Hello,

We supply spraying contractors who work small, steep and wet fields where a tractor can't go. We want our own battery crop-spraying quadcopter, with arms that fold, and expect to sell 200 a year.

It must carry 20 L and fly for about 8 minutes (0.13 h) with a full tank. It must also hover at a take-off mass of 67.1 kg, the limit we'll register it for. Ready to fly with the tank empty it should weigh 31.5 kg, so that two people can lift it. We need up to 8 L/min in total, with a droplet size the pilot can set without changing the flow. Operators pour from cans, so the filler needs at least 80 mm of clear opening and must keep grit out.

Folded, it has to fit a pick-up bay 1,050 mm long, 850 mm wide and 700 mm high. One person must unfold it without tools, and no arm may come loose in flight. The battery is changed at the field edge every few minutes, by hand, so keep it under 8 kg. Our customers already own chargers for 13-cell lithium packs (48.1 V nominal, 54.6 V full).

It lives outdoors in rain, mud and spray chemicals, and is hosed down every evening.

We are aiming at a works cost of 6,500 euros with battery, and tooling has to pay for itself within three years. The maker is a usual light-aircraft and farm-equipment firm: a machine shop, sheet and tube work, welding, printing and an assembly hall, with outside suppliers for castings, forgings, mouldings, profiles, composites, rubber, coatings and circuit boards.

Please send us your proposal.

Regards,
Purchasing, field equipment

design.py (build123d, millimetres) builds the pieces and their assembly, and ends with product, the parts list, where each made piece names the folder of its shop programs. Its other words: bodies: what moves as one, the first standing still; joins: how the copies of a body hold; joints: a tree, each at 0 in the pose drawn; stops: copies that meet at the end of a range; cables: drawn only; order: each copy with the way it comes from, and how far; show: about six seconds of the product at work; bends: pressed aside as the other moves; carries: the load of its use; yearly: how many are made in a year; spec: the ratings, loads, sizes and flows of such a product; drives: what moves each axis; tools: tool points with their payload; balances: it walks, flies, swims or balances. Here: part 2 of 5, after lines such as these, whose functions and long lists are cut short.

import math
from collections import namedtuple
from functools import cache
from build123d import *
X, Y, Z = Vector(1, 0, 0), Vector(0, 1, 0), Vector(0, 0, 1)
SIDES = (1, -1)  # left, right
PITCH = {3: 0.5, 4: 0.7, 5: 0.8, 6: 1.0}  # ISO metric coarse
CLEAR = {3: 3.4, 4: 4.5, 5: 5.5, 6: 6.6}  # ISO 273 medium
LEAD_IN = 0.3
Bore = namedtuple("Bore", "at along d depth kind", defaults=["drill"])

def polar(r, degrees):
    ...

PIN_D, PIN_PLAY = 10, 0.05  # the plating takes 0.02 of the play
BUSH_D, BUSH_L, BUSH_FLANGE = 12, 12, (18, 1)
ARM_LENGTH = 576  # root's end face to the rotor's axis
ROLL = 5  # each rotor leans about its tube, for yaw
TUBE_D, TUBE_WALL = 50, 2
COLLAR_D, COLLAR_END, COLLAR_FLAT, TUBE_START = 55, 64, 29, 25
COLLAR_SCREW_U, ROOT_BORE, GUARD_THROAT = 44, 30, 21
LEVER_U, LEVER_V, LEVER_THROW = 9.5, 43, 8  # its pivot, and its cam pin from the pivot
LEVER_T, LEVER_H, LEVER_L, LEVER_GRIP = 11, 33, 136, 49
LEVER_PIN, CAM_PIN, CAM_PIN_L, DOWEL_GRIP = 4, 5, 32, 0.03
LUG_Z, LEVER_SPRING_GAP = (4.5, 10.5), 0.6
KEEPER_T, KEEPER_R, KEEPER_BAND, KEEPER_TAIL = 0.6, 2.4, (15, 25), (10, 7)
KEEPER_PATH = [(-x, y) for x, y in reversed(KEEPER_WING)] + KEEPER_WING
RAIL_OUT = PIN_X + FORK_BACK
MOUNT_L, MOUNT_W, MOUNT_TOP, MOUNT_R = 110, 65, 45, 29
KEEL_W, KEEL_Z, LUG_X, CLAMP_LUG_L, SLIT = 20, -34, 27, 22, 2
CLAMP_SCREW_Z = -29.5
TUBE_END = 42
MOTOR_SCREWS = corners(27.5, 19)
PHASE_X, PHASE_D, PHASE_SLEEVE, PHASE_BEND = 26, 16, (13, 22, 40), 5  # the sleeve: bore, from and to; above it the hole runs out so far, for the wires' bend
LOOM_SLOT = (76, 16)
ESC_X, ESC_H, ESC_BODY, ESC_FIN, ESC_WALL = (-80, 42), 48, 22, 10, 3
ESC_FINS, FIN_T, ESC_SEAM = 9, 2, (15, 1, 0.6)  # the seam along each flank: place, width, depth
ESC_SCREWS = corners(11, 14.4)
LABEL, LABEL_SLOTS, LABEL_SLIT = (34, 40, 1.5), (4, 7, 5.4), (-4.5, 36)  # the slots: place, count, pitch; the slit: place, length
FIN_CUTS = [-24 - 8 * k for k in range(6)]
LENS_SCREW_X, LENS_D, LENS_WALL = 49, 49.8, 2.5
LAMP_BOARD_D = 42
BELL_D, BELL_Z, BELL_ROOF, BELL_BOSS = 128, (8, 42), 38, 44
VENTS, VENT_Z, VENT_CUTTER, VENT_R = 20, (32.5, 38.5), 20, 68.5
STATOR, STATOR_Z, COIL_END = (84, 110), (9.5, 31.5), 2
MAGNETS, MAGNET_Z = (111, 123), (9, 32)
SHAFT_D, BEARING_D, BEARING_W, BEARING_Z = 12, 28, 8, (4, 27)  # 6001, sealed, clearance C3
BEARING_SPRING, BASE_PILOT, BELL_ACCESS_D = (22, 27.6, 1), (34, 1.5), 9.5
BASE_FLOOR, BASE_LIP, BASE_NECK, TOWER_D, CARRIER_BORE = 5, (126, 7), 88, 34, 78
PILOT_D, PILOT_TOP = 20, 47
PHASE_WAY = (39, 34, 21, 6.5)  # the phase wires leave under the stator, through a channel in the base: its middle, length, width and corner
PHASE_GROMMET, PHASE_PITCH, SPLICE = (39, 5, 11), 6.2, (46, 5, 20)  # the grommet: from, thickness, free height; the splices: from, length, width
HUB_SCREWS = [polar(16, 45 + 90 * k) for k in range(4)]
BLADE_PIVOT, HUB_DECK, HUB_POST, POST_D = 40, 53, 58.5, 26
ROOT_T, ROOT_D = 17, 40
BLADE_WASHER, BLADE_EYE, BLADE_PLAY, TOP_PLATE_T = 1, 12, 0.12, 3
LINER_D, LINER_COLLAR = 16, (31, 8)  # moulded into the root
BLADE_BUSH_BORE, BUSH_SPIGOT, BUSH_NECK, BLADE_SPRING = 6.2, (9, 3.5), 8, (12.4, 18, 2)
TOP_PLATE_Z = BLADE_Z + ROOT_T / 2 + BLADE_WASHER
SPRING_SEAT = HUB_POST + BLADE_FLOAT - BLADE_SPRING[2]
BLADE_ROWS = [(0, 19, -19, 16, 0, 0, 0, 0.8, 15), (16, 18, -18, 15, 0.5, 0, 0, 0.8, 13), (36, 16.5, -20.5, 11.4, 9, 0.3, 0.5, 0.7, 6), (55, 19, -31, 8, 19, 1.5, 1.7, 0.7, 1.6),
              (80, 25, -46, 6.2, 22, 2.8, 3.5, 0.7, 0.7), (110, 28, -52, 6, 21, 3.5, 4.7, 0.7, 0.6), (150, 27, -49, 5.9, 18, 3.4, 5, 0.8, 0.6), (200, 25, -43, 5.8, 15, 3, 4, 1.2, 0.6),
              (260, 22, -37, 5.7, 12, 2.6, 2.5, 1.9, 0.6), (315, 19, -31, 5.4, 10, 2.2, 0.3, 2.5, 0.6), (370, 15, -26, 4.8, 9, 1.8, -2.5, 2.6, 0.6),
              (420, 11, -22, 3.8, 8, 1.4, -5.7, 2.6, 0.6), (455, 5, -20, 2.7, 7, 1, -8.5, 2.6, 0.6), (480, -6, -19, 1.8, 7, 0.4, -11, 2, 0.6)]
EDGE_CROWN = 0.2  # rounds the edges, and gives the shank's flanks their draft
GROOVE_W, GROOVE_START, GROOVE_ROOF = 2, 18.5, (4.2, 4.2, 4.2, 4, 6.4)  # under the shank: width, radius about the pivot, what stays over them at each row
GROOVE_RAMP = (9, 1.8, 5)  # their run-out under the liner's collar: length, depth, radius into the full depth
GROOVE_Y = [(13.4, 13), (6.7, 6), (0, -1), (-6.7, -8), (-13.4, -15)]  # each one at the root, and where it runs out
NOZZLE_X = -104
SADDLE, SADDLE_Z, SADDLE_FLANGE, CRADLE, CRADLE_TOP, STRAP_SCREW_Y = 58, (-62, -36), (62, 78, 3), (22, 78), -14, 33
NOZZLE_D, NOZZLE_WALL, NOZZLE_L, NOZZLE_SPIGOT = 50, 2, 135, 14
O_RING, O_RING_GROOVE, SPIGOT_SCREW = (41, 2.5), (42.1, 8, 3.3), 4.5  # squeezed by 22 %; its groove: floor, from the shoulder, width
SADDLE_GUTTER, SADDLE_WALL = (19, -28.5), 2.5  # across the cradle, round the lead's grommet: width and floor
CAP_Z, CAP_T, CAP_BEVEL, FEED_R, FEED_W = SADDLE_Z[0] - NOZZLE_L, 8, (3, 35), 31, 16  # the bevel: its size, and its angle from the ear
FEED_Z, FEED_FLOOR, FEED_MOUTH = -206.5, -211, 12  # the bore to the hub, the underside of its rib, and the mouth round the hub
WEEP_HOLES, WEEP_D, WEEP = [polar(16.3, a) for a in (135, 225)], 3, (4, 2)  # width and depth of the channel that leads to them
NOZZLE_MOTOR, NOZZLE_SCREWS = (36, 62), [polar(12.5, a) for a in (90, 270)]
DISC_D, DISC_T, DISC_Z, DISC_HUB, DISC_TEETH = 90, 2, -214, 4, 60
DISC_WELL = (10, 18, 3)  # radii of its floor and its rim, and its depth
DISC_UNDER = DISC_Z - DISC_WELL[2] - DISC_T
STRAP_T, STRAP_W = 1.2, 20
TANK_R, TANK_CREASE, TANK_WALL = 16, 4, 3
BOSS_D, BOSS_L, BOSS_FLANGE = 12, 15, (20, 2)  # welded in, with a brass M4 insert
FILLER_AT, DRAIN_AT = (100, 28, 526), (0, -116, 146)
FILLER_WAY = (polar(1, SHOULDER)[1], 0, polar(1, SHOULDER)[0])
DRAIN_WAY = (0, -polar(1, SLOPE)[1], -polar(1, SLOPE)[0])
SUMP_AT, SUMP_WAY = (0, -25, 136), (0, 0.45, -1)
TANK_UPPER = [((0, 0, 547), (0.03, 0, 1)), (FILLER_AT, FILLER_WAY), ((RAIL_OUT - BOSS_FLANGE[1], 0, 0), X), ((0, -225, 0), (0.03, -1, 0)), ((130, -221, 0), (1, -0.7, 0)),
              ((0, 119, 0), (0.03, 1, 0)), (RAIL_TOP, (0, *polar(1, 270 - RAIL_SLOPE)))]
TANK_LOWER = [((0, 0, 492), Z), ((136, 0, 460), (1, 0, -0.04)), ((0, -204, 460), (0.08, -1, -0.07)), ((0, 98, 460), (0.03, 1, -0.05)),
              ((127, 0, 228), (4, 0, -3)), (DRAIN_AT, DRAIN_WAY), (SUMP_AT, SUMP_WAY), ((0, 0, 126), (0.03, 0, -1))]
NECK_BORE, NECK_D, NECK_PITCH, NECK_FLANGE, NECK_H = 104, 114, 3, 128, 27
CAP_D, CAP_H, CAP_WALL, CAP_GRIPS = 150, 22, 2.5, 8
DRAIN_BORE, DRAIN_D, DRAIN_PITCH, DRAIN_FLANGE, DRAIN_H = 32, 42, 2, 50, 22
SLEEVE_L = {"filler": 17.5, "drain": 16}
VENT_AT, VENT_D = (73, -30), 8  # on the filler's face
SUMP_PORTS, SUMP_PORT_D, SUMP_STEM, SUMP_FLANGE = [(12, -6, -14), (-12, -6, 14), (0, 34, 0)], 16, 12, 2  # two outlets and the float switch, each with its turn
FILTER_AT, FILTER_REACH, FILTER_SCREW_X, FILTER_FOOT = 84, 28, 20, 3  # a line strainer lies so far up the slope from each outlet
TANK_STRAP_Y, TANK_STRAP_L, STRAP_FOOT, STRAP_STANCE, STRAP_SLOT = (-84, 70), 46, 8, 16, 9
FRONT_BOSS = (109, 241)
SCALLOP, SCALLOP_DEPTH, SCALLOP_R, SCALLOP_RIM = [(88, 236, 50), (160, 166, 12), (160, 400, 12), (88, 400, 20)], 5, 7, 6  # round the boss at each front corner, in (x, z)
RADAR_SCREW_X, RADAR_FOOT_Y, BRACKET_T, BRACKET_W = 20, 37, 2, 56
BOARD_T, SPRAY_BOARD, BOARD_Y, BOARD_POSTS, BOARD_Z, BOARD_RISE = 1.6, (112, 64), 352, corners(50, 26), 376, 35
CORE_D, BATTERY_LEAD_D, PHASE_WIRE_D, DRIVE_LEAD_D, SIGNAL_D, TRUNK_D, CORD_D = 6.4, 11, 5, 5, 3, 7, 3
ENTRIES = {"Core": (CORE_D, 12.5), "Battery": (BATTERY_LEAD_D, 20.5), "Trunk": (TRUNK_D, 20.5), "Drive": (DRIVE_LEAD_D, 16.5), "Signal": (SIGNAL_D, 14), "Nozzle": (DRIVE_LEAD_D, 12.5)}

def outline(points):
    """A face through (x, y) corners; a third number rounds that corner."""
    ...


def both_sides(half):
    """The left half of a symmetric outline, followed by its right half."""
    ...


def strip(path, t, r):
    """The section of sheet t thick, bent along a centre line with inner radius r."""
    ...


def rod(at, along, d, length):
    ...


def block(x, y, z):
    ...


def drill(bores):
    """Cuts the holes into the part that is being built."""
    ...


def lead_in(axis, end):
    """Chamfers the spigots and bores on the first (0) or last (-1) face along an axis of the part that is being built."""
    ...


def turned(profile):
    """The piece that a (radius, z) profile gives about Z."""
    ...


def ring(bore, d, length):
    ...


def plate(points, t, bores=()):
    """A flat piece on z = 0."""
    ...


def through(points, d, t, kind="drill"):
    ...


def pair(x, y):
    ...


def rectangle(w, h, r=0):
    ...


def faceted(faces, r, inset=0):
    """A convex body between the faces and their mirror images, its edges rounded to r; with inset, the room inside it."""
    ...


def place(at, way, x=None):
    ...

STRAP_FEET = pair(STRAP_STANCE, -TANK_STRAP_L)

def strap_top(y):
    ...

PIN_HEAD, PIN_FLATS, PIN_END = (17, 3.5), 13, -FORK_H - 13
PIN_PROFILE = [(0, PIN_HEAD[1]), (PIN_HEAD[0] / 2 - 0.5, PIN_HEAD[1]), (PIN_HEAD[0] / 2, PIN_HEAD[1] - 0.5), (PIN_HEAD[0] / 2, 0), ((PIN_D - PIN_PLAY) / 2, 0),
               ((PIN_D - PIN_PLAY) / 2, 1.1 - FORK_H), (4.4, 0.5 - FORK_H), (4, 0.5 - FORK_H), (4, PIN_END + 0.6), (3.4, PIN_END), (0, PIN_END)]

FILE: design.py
def make_hinge_pin():
    """M8 at its end, two flats for a 13 mm spanner on its head."""
    with BuildPart() as pin:
        add(turned(PIN_PROFILE))
        with BuildSketch():
            with Locations([(s * (PIN_FLATS / 2 + 3), 0) for s in SIDES]):
                Rectangle(6, PIN_HEAD[0])
        extrude(amount=PIN_HEAD[1], mode=Mode.SUBTRACT)
    return pin.part


def make_hinge_bush():
    bore, d, (flange, t), end = PIN_D / 2 + 0.02, BUSH_D / 2 + 0.02, BUSH_FLANGE, BUSH_FLANGE[1] - BUSH_L
    return turned([(bore + 0.5, t), (flange / 2 - 1.2, t), (flange / 2, t - 0.6), (flange / 2, 0), (d, 0), (d, end + 0.6), (d - 0.3, end), (bore + 0.3, end), (bore, end + 0.3), (bore, t - 0.5)])


LEVER_BORES = [Bore((0, 0, LEVER_H / 2), -Z, LEVER_PIN + 0.05, LEVER_H, "ream"), Bore((LEVER_THROW, 0, LEVER_H / 2), -Z, CAM_PIN - DOWEL_GRIP, LEVER_H, "ream")]
LEVER_GROOVE = (2, (96, 131), 6.5)  # depth, from and to, width


def make_lock_lever():
    """Two cheeks for the cam pin, a tapering stem and a T grip."""
    h, window = LEVER_H / 2, LUG_Z[1] + LEVER_SPRING_GAP
    half = [(-LEVER_T / 2, window), (-LEVER_T / 2, h), (62, h, 30), (104, 7.5, 20), (LEVER_L - 18, 7.5, 4.5), (LEVER_L - 16, LEVER_GRIP / 2, 4), (LEVER_L, LEVER_GRIP / 2, 4)]
    with BuildPart() as lever:
        with BuildSketch(Plane.XZ):
            add(outline([(27, window, 4.5), *half, *((p[0], -p[1], *p[2:]) for p in reversed(half)), (27, -window, 4.5)]))
        extrude(amount=LEVER_T / 2, both=True)
        fillet(lever.edges().filter_by(Axis.Z).group_by(Axis.X)[0], 5)
        with BuildSketch(*(Plane.XZ.offset(s * LEVER_T / 2) for s in SIDES)):
            with Locations((sum(LEVER_GROOVE[1]) / 2, 0)):
                SlotOverall(LEVER_GROOVE[1][1] - LEVER_GROOVE[1][0], LEVER_GROOVE[2])
        extrude(amount=LEVER_GROOVE[0], both=True, mode=Mode.SUBTRACT)
        drill(LEVER_BORES)
    return lever.part


def dowel(d, length):
    return turned([(0, 0), (d / 2 - 0.2, 0), (d / 2, 0.6), (d / 2, length - 0.6), (d / 2 - 0.2, length), (0, length)])


def make_cam_pin():
    return dowel(CAM_PIN, CAM_PIN_L)


def make_lever_pin():
    return dowel(LEVER_PIN, 12)


def make_lever_keeper():
    """Spring strip under a collar screw; its wings snap over the shut lever. Its length runs along z."""
    with BuildPart() as keeper:
        with BuildSketch(Plane.XY.offset(KEEPER_BAND[0])):
            add(strip(KEEPER_PATH, KEEPER_T, KEEPER_R))
        extrude(amount=KEEPER_BAND[1] - KEEPER_BAND[0])
        add(block((-KEEPER_TAIL[0] / 2, KEEPER_TAIL[0] / 2), (-KEEPER_T / 2, KEEPER_T / 2), (-KEEPER_TAIL[1], KEEPER_BAND[0])))
        drill([Bore((0, 1, 0), -Y, CLEAR[4], 2)])
    return keeper.part


def arm_tube(hand, nozzle):
    """Carbon tube, bought cut and drilled; the openings at its tip are rolled with the motor."""
    with BuildPart() as tube:
        with BuildSketch(Plane.YZ.offset(TUBE_START)):
            Circle(TUBE_D / 2)
            Circle(TUBE_D / 2 - TUBE_WALL, mode=Mode.SUBTRACT)
        extrude(amount=ARM_LENGTH + TUBE_END - TUBE_START)
        chamfer(tube.edges().filter_by(GeomType.CIRCLE), 0.5)
        drill([Bore((COLLAR_SCREW_U, TUBE_D, 0), -Y, 4.1, 2 * TUBE_D)])
        slots = [(hand * Y, 17, 42, LOOM_SLOT[1]), (Z, PHASE_X, PHASE_D + 1, PHASE_D)] + [(-Z, NOZZLE_X - 2, 22, 13), (-Z, -72, 30, 12)] * nozzle
        tip = Pos(ARM_LENGTH, 0, 0) * Rot(hand * ROLL, 0, 0)
        for way, x, length, width in slots:
            with BuildSketch(Plane(tip * place((x, 0, 0), way, X))):
                SlotOverall(length, width)
            extrude(amount=TUBE_D, mode=Mode.SUBTRACT)
        add([tip * rod((0, 0, 0), -hand * Y, 4.1, TUBE_D), tip * rod((-PHASE_X, 0, 0), Z, CORD_D + 0.5, TUBE_D)], mode=Mode.SUBTRACT)
    return tube.part


def make_front_left_tube():
    return arm_tube(-1, False)


def make_front_right_tube():
    return arm_tube(1, False)


def make_rear_left_tube():
    return arm_tube(1, True)


def make_rear_right_tube():
    return arm_tube(-1, True)


# ---------------------------------------------------------------- arm tip: about the rotor's axis on the tube

def mount_section():
    """Extruded: a bore for the tube, four cells under the motor, a flat for the controller on +y and a keel."""
    w = MOUNT_W / 2
    with BuildSketch() as section:
        add(outline([(w, MOUNT_TOP, 1), (-w, MOUNT_TOP, 1), (-w, -9, 20), (-20, -23, 20), (-KEEL_W / 2, -27, 0.5), (-KEEL_W / 2, KEEL_Z, 1), (KEEL_W / 2, KEEL_Z, 1),
                     (KEEL_W / 2, -27, 0.5), (22, -23, 3), (w, -21, 1)]))
        Circle(TUBE_D / 2 + 0.05, mode=Mode.SUBTRACT)
        for s in SIDES:
            add(outline([(s * 1.3, 28, 1), (s * 1.3, MOUNT_TOP - 7, 1), (s * 28, MOUNT_TOP - 7, 1), (s * 11, 26, 1)]), mode=Mode.SUBTRACT)
            add(outline([(s * 14, 24.8, 1), (s * (w - 2.7), 36, 1), (s * (w - 2.7), 18.5, 1), (s * 21, 18.5, 1)]), mode=Mode.SUBTRACT)
    return section.sketch


MOUNT_TOP_BORES = ([Bore((x, y, MOUNT_TOP), -Z, 5, 7, "tap") for x, y in MOTOR_SCREWS] + [Bore((s * PHASE_X, 0, MOUNT_TOP), -Z, PHASE_D, 22) for s in SIDES])
MOUNT_FLAT_BORES = ([Bore((x, MOUNT_W / 2, z), -Y, 4, 14.5, "tap") for x, z in ESC_SCREWS]
                    + [Bore((s * LENS_SCREW_X, MOUNT_W / 2, 0), -Y, 3, 7.7, "tap") for s in SIDES]
                    + [Bore((s * LUG_X, KEEL_W / 2, CLAMP_SCREW_Z), -Y, 4, (KEEL_W - SLIT) / 2, "tap") for s in SIDES])
MOUNT_ROUND_BORES = ([Bore((s * LENS_SCREW_X, -MOUNT_W / 2, 0), Y, 3, 7.7, "tap") for s in SIDES] + [Bore((0, -MOUNT_W / 2, 0), Y, 4, 7.7, "tap"), Bore((0, -MOUNT_W / 2, 41), Y, 5, 3, "flat")]
                     + [Bore((s * LUG_X, -MOUNT_W / 2, CLAMP_SCREW_Z), Y, 7.5, (MOUNT_W - KEEL_W) / 2, "flat") for s in SIDES]
                     + [Bore((s * LUG_X, -KEEL_W / 2, CLAMP_SCREW_Z), Y, CLEAR[4], (KEEL_W - SLIT) / 2) for s in SIDES])
MOUNT_FLUTE = (26, 9, 3)  # length, width, depth
MOUNT_GROOVE = ((-28, 16), (-10, 38), 4, 0.8)  # from, to, width, depth


def make_motor_mount():
    """A slit clamp on the tube; the same from both ends, so that it serves both hands."""
    with BuildPart() as mount:
        extrude(Plane.YZ * mount_section(), amount=MOUNT_L / 2, both=True)
        add(block((-MOUNT_L, MOUNT_L), (-SLIT / 2, SLIT / 2), (KEEL_Z, -20)), mode=Mode.SUBTRACT)
        inner, outer = LUG_X - CLAMP_LUG_L / 2, LUG_X + CLAMP_LUG_L / 2
        add([block(x, (-KEEL_W, KEEL_W), (KEEL_Z, -MOUNT_R)) for x in ((-MOUNT_L, -outer), (-inner, inner), (outer, MOUNT_L))], mode=Mode.SUBTRACT)
        with BuildSketch(Plane.XZ):
            SlotOverall(*LOOM_SLOT)
        extrude(amount=-MOUNT_W, mode=Mode.SUBTRACT)
        with BuildSketch(Plane.XZ.offset(MOUNT_W / 2)):
            with Locations([(s * LUG_X, 0) for s in SIDES]):
                SlotOverall(*MOUNT_FLUTE[:2], rotation=90)
        extrude(amount=-MOUNT_FLUTE[2], mode=Mode.SUBTRACT)
        with BuildSketch(Plane.XZ.offset(MOUNT_W / 2)):
            SlotArc(Edge.make_line(*MOUNT_GROOVE[:2]), MOUNT_GROOVE[2])
        extrude(amount=-MOUNT_GROOVE[3], mode=Mode.SUBTRACT)
        add(rod((0, 0, MOUNT_TOP), -Z, BASE_PILOT[0], BASE_PILOT[1] + 0.5), mode=Mode.SUBTRACT)
        with BuildSketch(Plane.XY.offset(MOUNT_TOP)):
            with Locations(pair(PHASE_X + PHASE_BEND, 0)):
                Circle(PHASE_D / 2)
        extrude(amount=PHASE_SLEEVE[2] - MOUNT_TOP, mode=Mode.SUBTRACT)
        chamfer([e for e in mount.edges().filter_by(GeomType.CIRCLE) if abs(e.radius - TUBE_D / 2) < 0.1 and abs(abs(e.center().X) - MOUNT_L / 2) < 0.01], LEAD_IN)
        drill(MOUNT_TOP_BORES + MOUNT_FLAT_BORES + MOUNT_ROUND_BORES)
    return mount.part


def make_phase_sleeve():
    """Keeps the motor's wires off the edges of tube and mount."""
    bore, low, high = PHASE_SLEEVE
    return ring(bore, PHASE_D - 0.2, high - low)


def make_phase_grommet():
    """Clamps the three wires, squeezed by 14 % between the mount and the roof of the base's channel."""
    _, t, high = PHASE_GROMMET
    return plate(rectangle(PHASE_WAY[2] + 0.4, high, 0.5), t, through([(k * PHASE_PITCH, 0) for k in (-1, 0, 1)], PHASE_WIRE_D, t))


def esc_section():
    """Extruded channel with fins on its back; y is counted from the mount's flat."""
    h, step = ESC_H / 2, (ESC_H - FIN_T) / (ESC_FINS - 1)
    points = [(0, h - ESC_WALL), (ESC_BODY - ESC_WALL, h - ESC_WALL, 0.5), (ESC_BODY - ESC_WALL, ESC_WALL - h, 0.5), (0, ESC_WALL - h), (0, -h)]
    for k in range(ESC_FINS):
        z = k * step - h
        points += [(ESC_BODY, z, 0.8)] * (k > 0) + [(ESC_BODY + ESC_FIN, z, 0.6), (ESC_BODY + ESC_FIN, z + FIN_T, 0.6)] + [(ESC_BODY, z + FIN_T, 0.8)] * (k < ESC_FINS - 1)
    at, width, depth = ESC_SEAM
    return outline(points + [(0, h)]) - [Pos(at, s * h) * outline(rectangle(width, 2 * depth)) for s in SIDES]


ESC_SEAT = ESC_BODY + ESC_FIN - LABEL[2]
ESC_BORES = [Bore((x, ESC_SEAT, z), -Y, CLEAR[4], ESC_FIN + ESC_WALL) for x, z in ESC_SCREWS]
FIN_CUT = (3, 9)  # width, depth


def make_controller_case():
    with BuildPart() as case:
        extrude(Plane.YZ.offset(ESC_X[0]) * esc_section(), amount=ESC_X[1] - ESC_X[0])
        top, span = ESC_BODY + ESC_FIN, (-ESC_H, ESC_H)
        add(block((-LABEL[0] / 2 - 0.5, LABEL[0] / 2 + 0.5), (ESC_SEAT, top), span), mode=Mode.SUBTRACT)
        add([block((x - FIN_CUT[0] / 2, x + FIN_CUT[0] / 2), (top - FIN_CUT[1], top), span) for x in FIN_CUTS], mode=Mode.SUBTRACT)
        drill(ESC_BORES)
    return case.part


def make_controller_plate():
    (x, count, pitch), (slit_x, slit) = LABEL_SLOTS, LABEL_SLIT
    with BuildPart() as label:
        with BuildSketch():
            RectangleRounded(LABEL[0], ESC_H - 2, 2)
            with Locations((x, 0)), GridLocations(1, pitch, 1, count):
                SlotOverall(4, 1.6, mode=Mode.SUBTRACT)
            with Locations((slit_x, 0)):
                SlotOverall(slit, 1.6, rotation=90, mode=Mode.SUBTRACT)
        extrude(amount=LABEL[2])
        drill(through(ESC_SCREWS, CLEAR[4], LABEL[2]))
    return label.part


def make_speed_controller():
    """Potted; its plugs face the slot in the mount."""
    with BuildPart() as unit:
        with BuildSketch(Plane.YZ.offset(ESC_X[0])):
            with Locations(((ESC_BODY - ESC_WALL) / 2, 0)):
                RectangleRounded(ESC_BODY - ESC_WALL, ESC_H - 2 * ESC_WALL - 0.2, 1)
        extrude(amount=ESC_X[1] - ESC_X[0])
        add(block((4, 39), (0, 12), (-8, 8)), mode=Mode.SUBTRACT)
        drill([Bore((x, 0, z), Y, CLEAR[4], ESC_BODY) for x, z in ESC_SCREWS])
    return unit.part


LENS_BORES = [Bore((0, s * LENS_D / 2, LENS_SCREW_X - MOUNT_L / 2), -s * Y, 3.1, 4) for s in SIDES]
LENS_LEDGE, LENS_SPIGOT = 2, TUBE_END + 1 - MOUNT_L / 2
LENS_ROOM = [(0, LENS_SPIGOT), (LENS_D / 2 - LENS_WALL, LENS_SPIGOT), (LENS_D / 2 - LENS_WALL - 0.3, LENS_LEDGE), (19.7, LENS_LEDGE), (19, 11), (15.7, 18.5), (9.3, 23.8), (0, 25.5)]
LENS_FACETS, LENS_LOBE, LOBE = 12, 35, (14, 22, 14)  # the lobe: its reach; its height, width and depth


def make_lamp_lens(bores=LENS_BORES):
    """Clear, along z from the mount's end: a spigot, a collar, a faceted dome and a lobe that throws light down, and through which the tube drains."""
    with BuildPart() as lens:
        add(turned([(0, LENS_SPIGOT), (LENS_D / 2 - 0.2, LENS_SPIGOT), (LENS_D / 2, 0), (28, 0), (27.8, 3.5), (23, 5), (0, 5)]))
        for r, z in ((22.6, 5), (22, 12), (18.3, 20.3), (10.7, 26.4), (3, 28)):
            with BuildSketch(Plane.XY.offset(z)):
                RegularPolygon(r, LENS_FACETS)
        loft(ruled=True)
        for wall, foot, mode in ((0, 0, Mode.ADD), (LENS_WALL, LENS_SPIGOT, Mode.SUBTRACT)):
            with BuildSketch(Plane.XY.offset(foot)):
                with Locations((LOBE[0] / 2 - LENS_LOBE, 0)):
                    RectangleRounded(LOBE[0] - 2 * wall, LOBE[1] - 2 * wall, 4 - wall)
            extrude(amount=LOBE[2] - wall - foot, taper=1.5, mode=mode)
        with BuildSketch(Plane.XY.offset(LOBE[2])):
            with Locations([(LOBE[0] / 2 - LENS_LOBE, y) for y in (-5.5, 0, 5.5)]):
                SlotOverall(LOBE[0] - 3, 2)
        extrude(amount=0.8, taper=10)
        add(turned(LENS_ROOM), mode=Mode.SUBTRACT)
        drill(bores)
    return lens.part


def make_lamp_board():
    with BuildPart() as board:
        Cylinder(LAMP_BOARD_D / 2, BOARD_T, align=(Align.CENTER, Align.CENTER, Align.MIN))
    return board.part


# ---------------------------------------------------------------- motor: from the top of its mount

TOWER_TOP = BEARING_Z[1] + BEARING_W
# The lower bearing is pressed in (M6) and takes the lift; the upper one slides (H7) on a wave spring. Both journals are m5.
SEAT_R, SLIDING_R, JOURNAL_R = BEARING_D / 2 - 0.005, BEARING_D / 2 + 0.01, SHAFT_D / 2 + 0.005
CARRIER_R, PILOT_R, SPRING_FLOOR = STATOR[0] / 2 - 0.03, BASE_PILOT[0] / 2 - 0.03, BEARING_Z[1] - BEARING_SPRING[2]
BASE_OUTSIDE = [(PILOT_R - 0.4, -BASE_PILOT[1]), (PILOT_R, 0.4 - BASE_PILOT[1]), (PILOT_R, 0),
                (BASE_NECK / 2 - 0.5, 0), (BASE_NECK / 2, 0.5), (BASE_NECK / 2, BASE_FLOOR), (BASE_LIP[0] / 2, BASE_FLOOR), (BASE_LIP[0] / 2, BASE_LIP[1]),
                (BASE_NECK / 2, BASE_LIP[1]), (BASE_NECK / 2, STATOR_Z[0]), (CARRIER_R, STATOR_Z[0]), (CARRIER_R, STATOR_Z[1] - 0.5), (CARRIER_R - 0.5, STATOR_Z[1]),
                (TOWER_D / 2, STATOR_Z[1]), (TOWER_D / 2, TOWER_TOP)]
BASE_INSIDE = [(SLIDING_R + 0.5, TOWER_TOP), (SLIDING_R, TOWER_TOP - 0.5), (SLIDING_R, SPRING_FLOOR), (12.5, SPRING_FLOOR), (12.5, BEARING_Z[0] + BEARING_W),
               (SEAT_R, BEARING_Z[0] + BEARING_W), (SEAT_R, 0.5 - BASE_PILOT[1]), (SEAT_R + 0.5, -BASE_PILOT[1])]
BASE_BORES = through(MOTOR_SCREWS, CLEAR[5], BASE_FLOOR) + through([polar(53, 30 * k) for k in range(1, 12)], 12, BASE_LIP[1])


def make_motor_base():
    """A pilot for the mount, a tower for the bearings, a ring for the stator with a channel under it for the wires, and a lip with air holes under the bell."""
    with BuildPart() as base:
        add(turned(BASE_OUTSIDE + BASE_INSIDE))
        with BuildSketch(Plane.XY.offset(BASE_FLOOR)):
            Circle(CARRIER_BORE / 2)
            Circle(TOWER_D / 2, mode=Mode.SUBTRACT)
        extrude(amount=TOWER_TOP, mode=Mode.SUBTRACT)
        with BuildSketch():
            with Locations((PHASE_WAY[0], 0)):
                RectangleRounded(*PHASE_WAY[1:])
        extrude(amount=STATOR_Z[0], mode=Mode.SUBTRACT)
        drill(BASE_BORES)
    return base.part


BELL_OUTSIDE = [(BELL_D / 2 - 0.5, BELL_Z[0]), (BELL_D / 2, BELL_Z[0] + 0.5), (BELL_D / 2, BELL_Z[1] - 2.5), (BELL_D / 2 - 0.7, BELL_Z[1] - 1.8), (23, BELL_Z[1]), (21, BELL_BOSS),
                (PILOT_D / 2 - 0.02, BELL_BOSS), (PILOT_D / 2 - 0.02, PILOT_TOP - 0.5), (PILOT_D / 2 - 0.5, PILOT_TOP)]
BELL_INSIDE = [(SHAFT_D / 2, PILOT_TOP), (SHAFT_D / 2, BELL_ROOF + 0.5), (SHAFT_D / 2 + 0.5, BELL_ROOF), (60.5, BELL_ROOF), (60.5, MAGNET_Z[1]),
               (MAGNETS[1] / 2 + 0.04, MAGNET_Z[1]), (MAGNETS[1] / 2 + 0.04, BELL_Z[0] + 0.5), (MAGNETS[1] / 2 + 0.5, BELL_Z[0])]
BELL_TAPS = [Bore((x, y, BELL_BOSS), -Z, 4, BELL_BOSS - BELL_ROOF, "tap") for x, y in HUB_SCREWS]
BELL_ACCESS = [Bore((0, s * math.hypot(*MOTOR_SCREWS[0]), BELL_Z[1]), -Z, BELL_ACCESS_D, BELL_Z[1] - BELL_ROOF) for s in SIDES]


def make_motor_bell():
    """Two holes under the hub are turned over the motor's screws, to take the motor off whole."""
    with BuildPart() as bell:
        add(turned(BELL_OUTSIDE + BELL_INSIDE))
        with BuildSketch(Plane.XY.offset(VENT_Z[0])):
            with PolarLocations(VENT_R, VENTS):
                Circle(VENT_CUTTER / 2)
        extrude(amount=VENT_Z[1] - VENT_Z[0], mode=Mode.SUBTRACT)
        drill(BELL_TAPS + BELL_ACCESS)
    return bell.part


THREAD_END, SHAFT_END, SHAFT_TIP, SHAFT_FLATS = PILOT_TOP + 6.5, PILOT_TOP + 11.5, 8, 6
SHAFT_PROFILE = [(0, 1), (7.5, 1), (8, 1.5), (8, BEARING_Z[0]), (JOURNAL_R, BEARING_Z[0]), (JOURNAL_R, TOWER_TOP), (SHAFT_D / 2 - 0.015, TOWER_TOP + 0.5),
                 (SHAFT_D / 2 - 0.015, PILOT_TOP - 3.5), (5.5, PILOT_TOP - 3), (5, PILOT_TOP - 3), (5, THREAD_END - 1), (SHAFT_TIP / 2, THREAD_END),
                 (SHAFT_TIP / 2, SHAFT_END - 0.5), (SHAFT_TIP / 2 - 0.5, SHAFT_END), (0, SHAFT_END)]
SPACER = (12.1, 16)


def make_motor_shaft():
    """Its head bears under the lower bearing; M10 x 1 at the top, and two flats that a spanner holds while the nut is tightened."""
    with BuildPart() as shaft:
        add(turned(SHAFT_PROFILE))
        with BuildSketch(Plane.XY.offset(THREAD_END)):
            with Locations([(s * (SHAFT_FLATS / 2 + 1), 0) for s in SIDES]):
                Rectangle(2, SHAFT_TIP)
        extrude(amount=SHAFT_END - THREAD_END, mode=Mode.SUBTRACT)
    return shaft.part


def make_bearing_spring():
    """A wave spring, drawn as a plain ring of its fitted height."""
    return ring(*BEARING_SPRING)


def make_bearing_spacer():
    return ring(*SPACER, BEARING_Z[1] - BEARING_Z[0] - BEARING_W)


def make_bell_spacer():
    return ring(*SPACER, BELL_ROOF - TOWER_TOP)


def make_bearing_inner_ring():
    return ring(SHAFT_D, 17.1, BEARING_W)


def make_bearing_outer_ring():
    return ring(17.6, BEARING_D, BEARING_W)


def make_stator():
    """36 teeth with their coils. The splices of its three wires are laced and varnished under them, away from all that turns."""
    start, length, width = SPLICE
    with BuildPart() as stator:
        with BuildSketch(Plane.XY.offset(STATOR_Z[0])):
            Circle(STATOR[1] / 2)
            Circle(STATOR[0] / 2, mode=Mode.SUBTRACT)
        extrude(amount=STATOR_Z[1] - STATOR_Z[0])
        with BuildSketch(Plane.XY.offset(STATOR_Z[0] - COIL_END)):
            with PolarLocations(49.5, 36):
                Rectangle(8, 7)
        extrude(amount=STATOR_Z[1] - STATOR_Z[0] + 2 * COIL_END)
        add(block((start, start + length), (-width / 2, width / 2), (COIL_END, STATOR_Z[0] - COIL_END)))
    return stator.part


def make_magnet_ring():
    """42 magnets in a steel band."""
    with BuildPart() as rotor:
        with BuildSketch(Plane.XY.offset(MAGNET_Z[0])):
            Circle(MAGNETS[1] / 2)
            Circle(MAGNETS[0] / 2, mode=Mode.SUBTRACT)
            with PolarLocations(MAGNETS[0] / 2, 42):
                Rectangle(6, 1.2, mode=Mode.SUBTRACT)
        extrude(amount=MAGNET_Z[1] - MAGNET_Z[0])
    return rotor.part


# ---------------------------------------------------------------- propeller

SPIGOT_FLOOR, SPRING_ROOM = SPRING_SEAT - BUSH_SPIGOT[1] - 0.3, BLADE_SPRING[1] + 0.6
HUB_BORES = ([Bore((x, y, HUB_DECK), -Z, CLEAR[4], HUB_DECK - BELL_BOSS) for x, y in HUB_SCREWS]
             + [Bore((0, s * BLADE_PIVOT, SPIGOT_FLOOR), -Z, 6, SPIGOT_FLOOR - BELL_BOSS, "tap") for s in SIDES])
PLATE_SEATS = [Bore((0, s * BLADE_PIVOT, 0), Z, BUSH_NECK, TOP_PLATE_T, "ream") for s in SIDES]


def make_propeller_hub():
    """Sits on the bell's pilot; a post for each blade, with a recess for its spring and a seat for its bush."""
    r, reach = POST_D / 2, BLADE_PIVOT
    with BuildPart() as hub:
        with BuildSketch(Plane.XY.offset(BELL_BOSS)):
            half = [(r, -reach - r, r), (r, -24, 7), (17, -17, 5), (17, 17, 5), (r, 24, 7), (r, reach + r, r)]
            add(outline(both_sides(half)))
            Circle(PILOT_D / 2, mode=Mode.SUBTRACT)
        extrude(amount=HUB_DECK - BELL_BOSS)
        add([rod((0, s * reach, HUB_DECK), Z, POST_D, HUB_POST - HUB_DECK) for s in SIDES])
        lead_in(Axis.Z, 0)
        for d, floor in ((SPRING_ROOM, SPRING_SEAT), (BUSH_SPIGOT[0], SPIGOT_FLOOR)):
            add([rod((0, s * reach, floor), Z, d, HUB_POST - floor) for s in SIDES], mode=Mode.SUBTRACT)
        drill(HUB_BORES)
    return hub.part


def make_hub_plate():
    """Ties the two bushes together, and backs the blades against their lift."""
    r = POST_D / 2
    half = [(r, -BLADE_PIVOT - r, r), (r, -30, 10), (8, -20, 10), (8, 20, 10), (r, 30, 10), (r, BLADE_PIVOT + r, r)]
    return plate(both_sides(half), TOP_PLATE_T, PLATE_SEATS + through([(0, y) for y in (-14, 0, 14)], 7, TOP_PLATE_T))


BUSH_R, BUSH_ENDS = (BLADE_EYE - BLADE_PLAY) / 2, (SPRING_SEAT - BUSH_SPIGOT[1], TOP_PLATE_Z + TOP_PLATE_T - 0.3)
BUSH_TOP, BUSH_FOOT = ([(r - LEAD_IN, end), (r, end - way * LEAD_IN), (r, shoulder), (BUSH_R - 0.2, shoulder), (BUSH_R, shoulder - way * 0.2)]
                       for way, end, shoulder, r in ((1, BUSH_ENDS[1], TOP_PLATE_Z, BUSH_NECK / 2 - 0.04), (-1, BUSH_ENDS[0], SPRING_SEAT, BUSH_SPIGOT[0] / 2 - 0.02)))


def make_blade_bush():
    """Its spigots carry the blade's pull into hub and plate. The bolt only clamps it solid, so the wave spring alone sets the blade's friction."""
    return turned([*BUSH_TOP, *BUSH_FOOT[::-1], *((BLADE_BUSH_BORE / 2, z) for z in BUSH_ENDS)])


def make_blade_spring():
    """A wave spring under the blade, drawn as a plain ring of its fitted height."""
    return ring(*BLADE_SPRING)


def make_blade_washer():
    return ring(BLADE_EYE + 0.2, POST_D, BLADE_WASHER)


def camber_point(row, hand, s, lift=0):
    """A point at the share s of the chord, lifted off the camber line."""
    x, lead, trail, _, pitch, camber, rise, *_ = row
    y = lead + (trail - lead) * s
    return Vector(x, hand * y, rise + y * math.tan(math.radians(pitch)) + 4 * camber * s * (1 - s) + lift)


def half_thickness(row, s):
    thickness, (tail, edge) = row[3], row[7:]
    form = lambda share: math.sqrt(share) * (1 - share) ** tail
    return edge / 2 + (thickness - edge) / 2 * form(s) / form(1 / (1 + 2 * tail))


def blade_section(row, hand):
    shares = [(k / 8) ** 2 for k in range(9)]
    top, bottom = ([camber_point(row, hand, s, way * half_thickness(row, s)) for s in shares] for way in SIDES)
    skins = [Edge.make_spline(points, parameters=list(range(9))) for points in (top, bottom)]
    nose, tail = (camber_point(row, hand, s) + Y * (way * hand * EDGE_CROWN) for s, way in zip((0, 1), SIDES))
    return Wire([skins[0], Edge.make_three_point_arc(top[-1], tail, bottom[-1]), skins[1].reversed(), Edge.make_three_point_arc(bottom[0], nose, top[0])])


def blade_loft(hand):
    return Solid.make_loft([blade_section(row, hand) for row in BLADE_ROWS])


def blade_root():
    return turned([(0, ROOT_T / 2), (ROOT_D / 2 - 0.2, ROOT_T / 2, 0.5), (ROOT_D / 2, 1), (ROOT_D / 2, -1), (ROOT_D / 2 - 0.2, -ROOT_T / 2, 0.5), (0, -ROOT_T / 2)])


LINER_R, LINER_Z = LINER_COLLAR[0] / 2, LINER_COLLAR[1] / 2
LINER_HALF = [(LINER_D / 2, ROOT_T / 2), (LINER_D / 2, LINER_Z + 0.5), (LINER_D / 2 + 0.5, LINER_Z), (LINER_R - 0.5, LINER_Z), (LINER_R, LINER_Z - 0.5)]


def make_blade_liner(bore=BLADE_EYE):
    """It bears on the bush; its collar spreads the blade's 3.6 kN over the root, and keeps the nylon round it to an even wall."""
    half = [(bore / 2, ROOT_T / 2), *LINER_HALF]
    return turned(half + [(r, -z) for r, z in half[::-1]])


def blade_grooves(hand):
    """They lie along the pull and run out gently at both ends, so that the shank freezes without voids and has no notch."""
    def roof(row, t):
        points = [camber_point(row, hand, k / 24, half_thickness(row, k / 24) - t) for k in range(1, 24)]
        return Wire.make_polygon([*points, *(Vector(p.X, p.Y, 2 * ROOT_T) for p in (points[-1], points[0]))])

    end, (run, depth, r) = BLADE_ROWS[len(GROOVE_ROOF) - 1][0] - 2, GROOVE_RAMP
    starts = [(math.sqrt(GROOVE_START ** 2 - y ** 2), hand * y) for y, _ in GROOVE_Y]
    with BuildPart() as grooves:
        with BuildSketch(Plane.XY.offset(-ROOT_T)):
            for (x, y), (_, last) in zip(starts, GROOVE_Y):
                SlotArc(Edge.make_line((x - run - GROOVE_W, y), (end, hand * last)), GROOVE_W)
        extrude(amount=2 * ROOT_T, taper=0.6)
        add(Solid.make_loft([roof(row, t) for row, t in zip(BLADE_ROWS, GROOVE_ROOF)], ruled=True), mode=Mode.SUBTRACT)
        for x, y in starts:
            with BuildSketch(Plane.XZ.offset(-y)):
                add(outline([(x - 2 * run, -ROOT_T / 2 - depth), (x, depth - ROOT_T / 2, r), (x + 1, ROOT_T), (x - 2 * run, ROOT_T)]))
            extrude(amount=1.5 * GROOVE_W, both=True, mode=Mode.SUBTRACT)
    return grooves.solids()


def blade(hand):
    """Along x from its pivot; hand 1 turns anticlockwise seen from above."""
    with BuildPart() as part:
        add(blade_loft(hand))
        add(blade_root())
        add([make_blade_liner(bore=0), *blade_grooves(hand)], mode=Mode.SUBTRACT)
    return part.part


def make_anticlockwise_blade():
    return blade(1)


def make_clockwise_blade():
    return blade(-1)


# ---------------------------------------------------------------- nozzle: from the tube's axis

SPIGOT_D = NOZZLE_D - 2 * NOZZLE_WALL - 0.5  # room for the drawn tube's bore
BODY_SCREW_Z = (SADDLE_Z[0] - SPIGOT_SCREW, CAP_Z + SPIGOT_SCREW)
GROOVE_Z = (SADDLE_Z[0] - O_RING_GROOVE[1] - O_RING_GROOVE[2], CAP_Z + O_RING_GROOVE[1])  # the lower wall of each groove
SADDLE_BORE, SADDLE_ROOF, SADDLE_HOLLOW = 37, SADDLE_Z[1] - 3, (52, 20)  # the hollow under the roof: across and high

SADDLE_BORES = [Bore((0, s * STRAP_SCREW_Y, CRADLE_TOP), -Z, 4, 10, "blind") for s in SIDES] + [Bore((0, 0, SADDLE_GUTTER[1]), -Z, ENTRIES["Nozzle"][1], SADDLE_WALL)]
SADDLE_ROOM = [Bore((0, 0, SADDLE_ROOF), Z, 16, SADDLE_GUTTER[1] - SADDLE_WALL - SADDLE_ROOF, "flat")]
SADDLE_TAPS = [Bore((0, s * SPIGOT_D / 2, BODY_SCREW_Z[0]), -s * Y, 3, 4.7, "tap") for s in SIDES]


def nozzle_spigot(shoulder, way):
    """Enters the body, upward (1) or downward (-1); it carries the O-ring beyond the screws."""
    r, bore, (floor, start, width), end = SPIGOT_D / 2, SADDLE_BORE / 2, O_RING_GROOVE, NOZZLE_SPIGOT
    profile = [(bore, 0), (r, 0), (r, start), (floor / 2, start), (floor / 2, start + width), (r, start + width), (r, end - LEAD_IN), (r - LEAD_IN, end),
               (bore + LEAD_IN, end), (bore, end - LEAD_IN)]
    return turned([(x, shoulder + way * z) for x, z in profile])


def make_nozzle_saddle():
    """What drips out of the tube falls on the lead's grommet, and runs off through a gutter across the cradle."""
    width, floor = SADDLE_GUTTER
    with BuildPart() as saddle:
        with BuildSketch(Plane.XY.offset(SADDLE_Z[0])):
            RectangleRounded(SADDLE, SADDLE, 12)
        extrude(amount=SADDLE_Z[1] - SADDLE_Z[0])
        with BuildSketch(Plane.XY.offset(SADDLE_Z[1])):
            RectangleRounded(*SADDLE_FLANGE[:2], 5)
        extrude(amount=SADDLE_FLANGE[2])
        with BuildSketch(Plane.XY.offset(SADDLE_Z[1])):
            RectangleRounded(*CRADLE, 5)
        extrude(amount=CRADLE_TOP - SADDLE_Z[1])
        add([rod((-SADDLE, 0, 0), X, TUBE_D, 2 * SADDLE), block((-SADDLE, SADDLE), (-width / 2, width / 2), (floor, 0))], mode=Mode.SUBTRACT)
        add([rod((0, 0, SADDLE_ROOF), -Z, SADDLE_BORE, SADDLE_ROOF - SADDLE_Z[0]), rod((0, 0, SADDLE_ROOF), -Z, *SADDLE_HOLLOW)], mode=Mode.SUBTRACT)
        add(nozzle_spigot(SADDLE_Z[0], -1))
        drill(SADDLE_BORES + SADDLE_ROOM + SADDLE_TAPS)
    return saddle.part


def make_nozzle_grommet():
    return sealing_grommet("Nozzle", SADDLE_WALL)


def make_nozzle_o_ring():
    bore, cord = O_RING
    with BuildPart() as o_ring:
        Torus((bore + cord) / 2, cord / 2)
    return o_ring.part


STRAP_EAR = CRADLE_TOP + 0.5  # a gap under the ears lets the screws draw it tight


def make_nozzle_strap():
    """Over the tube, with an ear on each side; its width runs along z."""
    r, t, ear = TUBE_D / 2, STRAP_T, STRAP_EAR
    inner = [(CRADLE[1] / 2, ear), (r, ear, 2 * t), (r, r, r)]
    outer = [(CRADLE[1] / 2, ear + t), (r + t, ear + t, t), (r + t, r + t, r + t)]
    with BuildPart() as strap:
        with BuildSketch():
            add(outline(both_sides(inner) + both_sides(outer)[::-1]))
        extrude(amount=STRAP_W / 2, both=True)
        drill([Bore((s * STRAP_SCREW_Y, ear + t, 0), -Y, CLEAR[4], t) for s in SIDES])
    return strap.part


BODY_BORES = [Bore((0, s * NOZZLE_D / 2, z), -s * Y, CLEAR[3], 3) for s in SIDES for z in BODY_SCREW_Z]
BODY_MOUTH = (0.7, 2)  # leads the O-ring in: across and deep


def body_mouth(end, inward):
    r = NOZZLE_D / 2 - NOZZLE_WALL
    return [(r + BODY_MOUTH[0], end), (r, end + inward * BODY_MOUTH[1])]


def make_nozzle_body():
    with BuildPart() as body:
        add(turned([(NOZZLE_D / 2, CAP_Z), (NOZZLE_D / 2, SADDLE_Z[0]), *body_mouth(SADDLE_Z[0], -1), *body_mouth(CAP_Z, 1)[::-1]]))
        drill(BODY_BORES)
    return body.part


SEAL = (6, 15, 4)
SEAL_SEAT, FEED_END, BEVEL_R = CAP_Z - WEEP[1] - SEAL[2], FEED_R + FEED_W / 2, NOZZLE_D / 2 + 1
CAP_BORES = ([Bore((*p, CAP_Z), -Z, d, CAP_T) for points, d in ((NOZZLE_SCREWS, CLEAR[3]), (WEEP_HOLES, WEEP_D)) for p in points]
             + [Bore((0, 0, CAP_Z), -Z, FEED_MOUTH, CAP_Z - DISC_Z), Bore((FEED_R, 0, CAP_Z), -Z, 6, 7, "blind")])
CAP_TAPS = [Bore((0, s * SPIGOT_D / 2, BODY_SCREW_Z[1]), -s * Y, 3, 4.7, "tap") for s in SIDES]
FEED_BORES = [Bore((FEED_END, 0, FEED_Z), -X, 5 - PITCH[5], FEED_END - FEED_MOUTH / 2 + 0.6), Bore((FEED_END, 0, FEED_Z), -X, 5, 7, "blind")]


def make_nozzle_cap():
    """Carries the disc's motor and its seal. The liquid runs from the ear through a rib to the shaft, and leaves by a 1 mm gap all round the disc's hub."""
    under, (bevel, start) = CAP_Z - CAP_T, CAP_BEVEL
    cut = BEVEL_R - NOZZLE_D / 2 + bevel
    with BuildPart() as cap:
        with BuildSketch(Plane.XY.offset(CAP_Z)):
            Circle(NOZZLE_D / 2)
            SlotCenterPoint((FEED_R / 2, 0), (FEED_R, 0), FEED_W)
            fillet([v for v in vertices() if 20 < v.X < 25 and abs(abs(v.Y) - FEED_W / 2) < 0.1], 5.5)
        extrude(amount=-CAP_T)
        with BuildSketch(Plane.XY.offset(under)):
            with BuildLine(mode=Mode.PRIVATE) as rim:
                CenterArc((0, 0), BEVEL_R, start, 360 - 2 * start)
            SlotArc(rim.wire(), 2 * cut)
        extrude(amount=cut - 0.5, taper=45, mode=Mode.SUBTRACT)
        with BuildSketch(Plane.XY.offset(under)):
            SlotCenterPoint((FEED_R / 2, 0), (FEED_R, 0), FEED_W)
        extrude(amount=FEED_FLOOR - under)
        add(rod((0, 0, FEED_FLOOR), -Z, FEED_W, FEED_FLOOR - DISC_Z))
        add(nozzle_spigot(CAP_Z, 1))
        with BuildSketch(Plane.XY.offset(CAP_Z)):
            for p in WEEP_HOLES:
                SlotCenterPoint(Vector(p) / 2, p, WEEP[0])
        extrude(amount=-WEEP[1], mode=Mode.SUBTRACT)
        add(rod((0, 0, CAP_Z), -Z, SEAL[1], CAP_Z - SEAL_SEAT), mode=Mode.SUBTRACT)
        drill(CAP_BORES + CAP_TAPS + FEED_BORES)
    return cap.part


def make_shaft_seal():
    """Tight in its seat, and its lip on the shaft."""
    bore, d, h = SEAL
    return turned([(bore / 2 + 0.3, 0), (d / 2 + 0.1, 0), (d / 2 + 0.1, h), (bore / 2 + 0.3, h), (bore / 2 - 0.15, h / 4)])


def make_nozzle_motor():
    with BuildPart() as motor:
        add(rod((0, 0, CAP_Z), Z, *NOZZLE_MOTOR))
        drill([Bore((0, 0, CAP_Z), Z, 6.1, 30)] + [Bore((x, y, CAP_Z), Z, 3, 6) for x, y in NOZZLE_SCREWS])
    return motor.part


def make_nozzle_motor_shaft():
    """6 mm, stepped to 5 mm with a flat for the disc, and to M4."""
    seat, under = DISC_Z + DISC_HUB, DISC_UNDER
    with BuildPart() as shaft:
        add(turned([(0, CAP_Z + 29.9), (3, CAP_Z + 29.9), (3, seat), (2.5, seat), (2.5, under + 1), (2, under + 1), (2, under - 6.5), (0, under - 6.5)]))
        add(block((2, 3), (-3, 3), (under, seat)), mode=Mode.SUBTRACT)
    return shaft.part


def make_spray_disc():
    """The liquid lands in the well round its hub, and spreads as a film to a comb of teeth on the rim; a skirt lies under them."""
    r, (floor, rim, depth) = DISC_D / 2, DISC_WELL
    with BuildPart() as disc:
        add(turned([(0, DISC_HUB), (4.9, DISC_HUB), (5, -depth), (floor, -depth, 8), (rim, 0, 8), (r, 0), (r, -DISC_T), (r - 0.3, -8), (r - 2, -8), (r - 2.3, -DISC_T),
                    (rim + 0.4, -DISC_T, 6), (floor + 0.4, -depth - DISC_T, 10), (0, -depth - DISC_T)]))
        with BuildSketch():
            with PolarLocations(r - 1.7, DISC_TEETH):
                Rectangle(2.6, 2.2)
        extrude(amount=5, taper=3)
        with BuildSketch():
            Circle(2.55)
            with Locations((3.05, 0)):
                Rectangle(2, 6, mode=Mode.SUBTRACT)
        extrude(amount=DISC_HUB + depth, both=True, mode=Mode.SUBTRACT)
    return disc.part


VALVE_H = 26


def make_drip_valve():
    """An M6 stud, a check valve that keeps the tank from siphoning, and a barb."""
    return turned([(1.8, -6), (3, -6), (3, 0), (5.5, 0), (5.5, 16), (3, 16), (3, 19), (3.4, 19), (2.6, VALVE_H), (1.8, VALVE_H)])


# ---------------------------------------------------------------- tank

FILLER = place(FILLER_AT, FILLER_WAY, Y.cross(Vector(FILLER_WAY)))
DRAIN = place(DRAIN_AT, DRAIN_WAY, X)
SUMP = place(SUMP_AT, SUMP_WAY, -X)
VENT = FILLER * Pos(*VENT_AT)


def front_boss(side):
    """On the floor of its scallop."""
    at, way = Vector(TANK_LOWER[2][0]), Vector(TANK_LOWER[2][1])
    x, z = FRONT_BOSS
    return place((side * x, at.Y + way.X * x + way.Z * (z - at.Z), z), (side * way.X, way.Y, way.Z), (side, way.X, 0)) * Pos(0, 0, -SCALLOP_DEPTH)


SUMP_HOLES = [SUMP * Pos(x, y) * Rot(0, 0, turn) for x, y, turn in SUMP_PORTS]
SUMP_PLACES = [hole * Pos(0, 0, SUMP_FLANGE) for hole in SUMP_HOLES]
FILTERS, FILTER_SCREWS = [hole * Pos(0, FILTER_AT, BOSS_FLANGE[1]) for hole in SUMP_HOLES[:2]], pair(FILTER_SCREW_X, 0)
BOSSES = ([place((s * (RAIL_OUT - BOSS_FLANGE[1]), y, strap_top(y)), s * X) for s in SIDES for y in TANK_STRAP_Y] + [front_boss(s) for s in SIDES]
          + [at * Pos(x, y, -BOSS_FLANGE[1]) for at in FILTERS for x, y in FILTER_SCREWS])


def bore_at(where, d, depth):
    return Bore(where.position, -where.z_axis.direction, d, depth)


TANK_BORES = [bore_at(p, d, TANK_WALL + 1) for p, d in [(DRAIN, DRAIN_BORE + 4), (VENT, VENT_D), *((p, SUMP_PORT_D) for p in SUMP_HOLES), *((p, BOSS_D) for p in BOSSES)]]
FILLER_BORE = bore_at(FILLER, NECK_BORE + 5, TANK_WALL + 1)


def scallop(inset):
    """What the left front corner gives up, grown by the inset."""
    with BuildPart() as room:
        with BuildSketch(Plane(front_boss(1) * Pos(-FRONT_BOSS[0], -FRONT_BOSS[1], -inset))) as floor:
            add(outline(SCALLOP))
            if inset:
                offset(amount=inset)
        extrude(floor.sketch, amount=4 * SCALLOP_R)
        fillet(room.faces().sort_by(front_boss(1).z_axis)[0].edges(), SCALLOP_R + inset)
    return room.part


def meet(edge, *parts):
    """Whether the parts' skins meet on this edge."""
    return all(part.shell().distance_to(edge @ 0.5) < 0.01 for part in parts)


@cache
def tank_body(inset=0):
    upper, lower = faceted(TANK_UPPER, TANK_R, inset), faceted(TANK_LOWER, TANK_R, inset)
    body = upper.fuse(lower)
    body = body.fillet(TANK_CREASE + inset, [e for e in body.edges() if meet(e, upper, lower)])
    scallops = scallop(inset), scallop(inset).mirror(Plane.YZ)
    body = body.cut(*scallops).solid()
    return body.fillet(SCALLOP_RIM - inset, [e for e in body.edges() if any(meet(e, lower, room) for room in scallops)])


def make_tank():
    """Its shoulders lie on the rails; the sump tapers to the drain."""
    with BuildPart() as tank:
        add(tank_body())
        add(tank_body(TANK_WALL), mode=Mode.SUBTRACT)
        drill([FILLER_BORE] + TANK_BORES)
    return tank.part


def neck_profile(bore, spigot, d, pitch, flange, h):
    """A spigot in the tank's wall, a flange that is spin-welded on, and a threaded neck with a plain nose."""
    step, nose = 0.65 * pitch, h + GASKET_T - CAP_RUN_OUT
    outside = [(spigot / 2 - 0.1, -3), (spigot / 2 - 0.1, 0), (flange / 2, 0), (flange / 2, 4), (d / 2, 4), (d / 2, nose - step), (d / 2 - step, nose), (d / 2 - step, h)]
    seat = h - sum(STRAINER_RIM)
    return outside + [(bore / 2, h), (bore / 2, seat), (bore / 2 - 1.5, seat), (bore / 2 - 1.5, -3)]


def sleeve_profile(d, pitch, depth, threaded):
    """A cap's bore from its mouth to its roof: moulded with draft at the thread's core, then threaded short of the roof."""
    core = lambda z: (d / 2 - 0.55 * pitch - 0.01 * z, z)
    return ([(d / 2, -depth), (d / 2, -CAP_RUN_OUT), core(-CAP_RUN_OUT)] if threaded else [core(-depth)]) + [core(0)]


GASKET_T, GASKET_FREE, GASKET_GRIP, CAP_RUN_OUT = 2, 3, 0.3, 5  # closed-cell EPDM sponge, which a hand squeezes by a third
STRAINER_RIM = (0.5, 8)  # under the neck's mouth, and high
NECK_PROFILE = neck_profile(NECK_BORE, FILLER_BORE.d, NECK_D, NECK_PITCH, NECK_FLANGE, NECK_H)
DRAIN_PROFILE = neck_profile(DRAIN_BORE, DRAIN_BORE + 4, DRAIN_D, DRAIN_PITCH, DRAIN_FLANGE, DRAIN_H)


def make_filler_neck():
    return turned(NECK_PROFILE)


def make_drain_boss():
    return turned(DRAIN_PROFILE)


def make_filler_gasket():
    return ring(NECK_BORE - 2, NECK_D - 1.1 * NECK_PITCH + GASKET_GRIP, GASKET_FREE)


def make_drain_gasket():
    return ring(DRAIN_BORE - 2, DRAIN_D - 1.1 * DRAIN_PITCH + GASKET_GRIP, GASKET_FREE)


def make_filler_strainer():
    """A mesh basket that lifts out; its rim lies on the neck's ledge, under the cap's gasket."""
    r, rim, floor, depth = NECK_BORE / 2 - 0.3, -STRAINER_RIM[1], 42, 70
    return turned([(r, 0), (r, rim), (r - 1.7, rim), (floor, -depth), (0, -depth), (0, 0.6 - depth), (floor - 0.5, 0.6 - depth), (r - 2.2, rim), (r - 2.2, 0)])


def make_filler_cap(threaded=True):
    """From its inner roof down: a threaded sleeve inside a skirt with finger hollows, a rim and a tab."""
    r, w, sleeve, depth = CAP_D / 2, CAP_WALL, NECK_D / 2, SLEEVE_L["filler"]
    low = w - CAP_H
    hollows = lambda wall: [Rot(0, 0, (k + 0.5) * 360 / CAP_GRIPS) * Solid.make_cone(22 + wall, 33 + wall, CAP_H, Plane((r + 19.2, 0, low + 3))) for k in range(CAP_GRIPS)]
    with BuildPart() as room:
        add(turned([(r - 5.5, low), (r - 8.4, -4.6, 2.5), (r - 14, -1), (sleeve + 2.8, -1), (sleeve + 2.6, -depth), (sleeve + 2.6, low)]))
        add(hollows(w + 0.2), mode=Mode.SUBTRACT)
    with BuildPart() as cap:
        add(turned([(0, w - 1.5), (7, w - 1.5), (10, w), (r - 15, w, 8), (r - 6, -3, 5), (r - 3, low + 2.5), (r, low + 2.5), (r, low), (sleeve + 2.6, low),
                    (sleeve + 2.6, -depth), *sleeve_profile(NECK_D, NECK_PITCH, depth, threaded), (11, 0), (8, -1.5), (0, -1.5)]))
        add([room.part, *hollows(0)], mode=Mode.SUBTRACT)
        with BuildSketch(Plane.XY.offset(low)):
            add(outline([(r - 2, -7), (r + 11, -5, 4), (r + 11, 5, 4), (r - 2, 7)]))
            with Locations((r + 6, 0)):
                Circle(2, mode=Mode.SUBTRACT)
        extrude(amount=2.5)
    return cap.part


def make_drain_cap(threaded=True):
    """From its inner roof down, with two wings to turn it by."""
    r, depth = DRAIN_D / 2, SLEEVE_L["drain"]
    with BuildPart() as cap:
        add(turned([(0, 3), (r + 2.2, 3, 2), (r + 2.6, 2 - depth), (r + 2.6, -depth), *sleeve_profile(DRAIN_D, DRAIN_PITCH, depth, threaded), (0, 0)]))
        with BuildSketch(Plane.XY.offset(3)):
            with Locations([(s * 10, 0) for s in SIDES]):
                SlotOverall(38, 3.6, rotation=90)
        extrude(amount=12, taper=2)
    return cap.part


def make_tank_strap():
    """Stands on two screws in the rail, and so holds the tank fore and aft as well as down; its slot takes up the tank's scatter."""
    with BuildPart() as strap:
        with BuildSketch():
            add(outline(both_sides([(STRAP_STANCE + 10, -TANK_STRAP_L - 7, 5), (9, 11, 6)])))
            SlotOverall(STRAP_SLOT, CLEAR[4], rotation=90, mode=Mode.SUBTRACT)
        extrude(amount=BRACKET_T)
        drill(through(STRAP_FEET, CLEAR[4], BRACKET_T))
    return strap.part


BOSS_PROFILE = [(0, BOSS_FLANGE[1]), (BOSS_FLANGE[0] / 2 - 1, BOSS_FLANGE[1]), (BOSS_FLANGE[0] / 2, BOSS_FLANGE[1] - 1), (BOSS_FLANGE[0] / 2, 0), (BOSS_D / 2 - 0.1, 0),
                (BOSS_D / 2 - 0.1, 1 - BOSS_L), (BOSS_D / 2 - 1.1, -BOSS_L), (0, -BOSS_L)]
BOSS_SEAT = [Bore((0, 0, BOSS_FLANGE[1]), -Z, 5, 11.5, "seat")]


def make_tank_boss():
    """Spin-welded by its flange; its insert's hole is blind, so no liquid passes it."""
    with BuildPart() as boss:
        add(turned(BOSS_PROFILE))
        drill(BOSS_SEAT)
    return boss.part
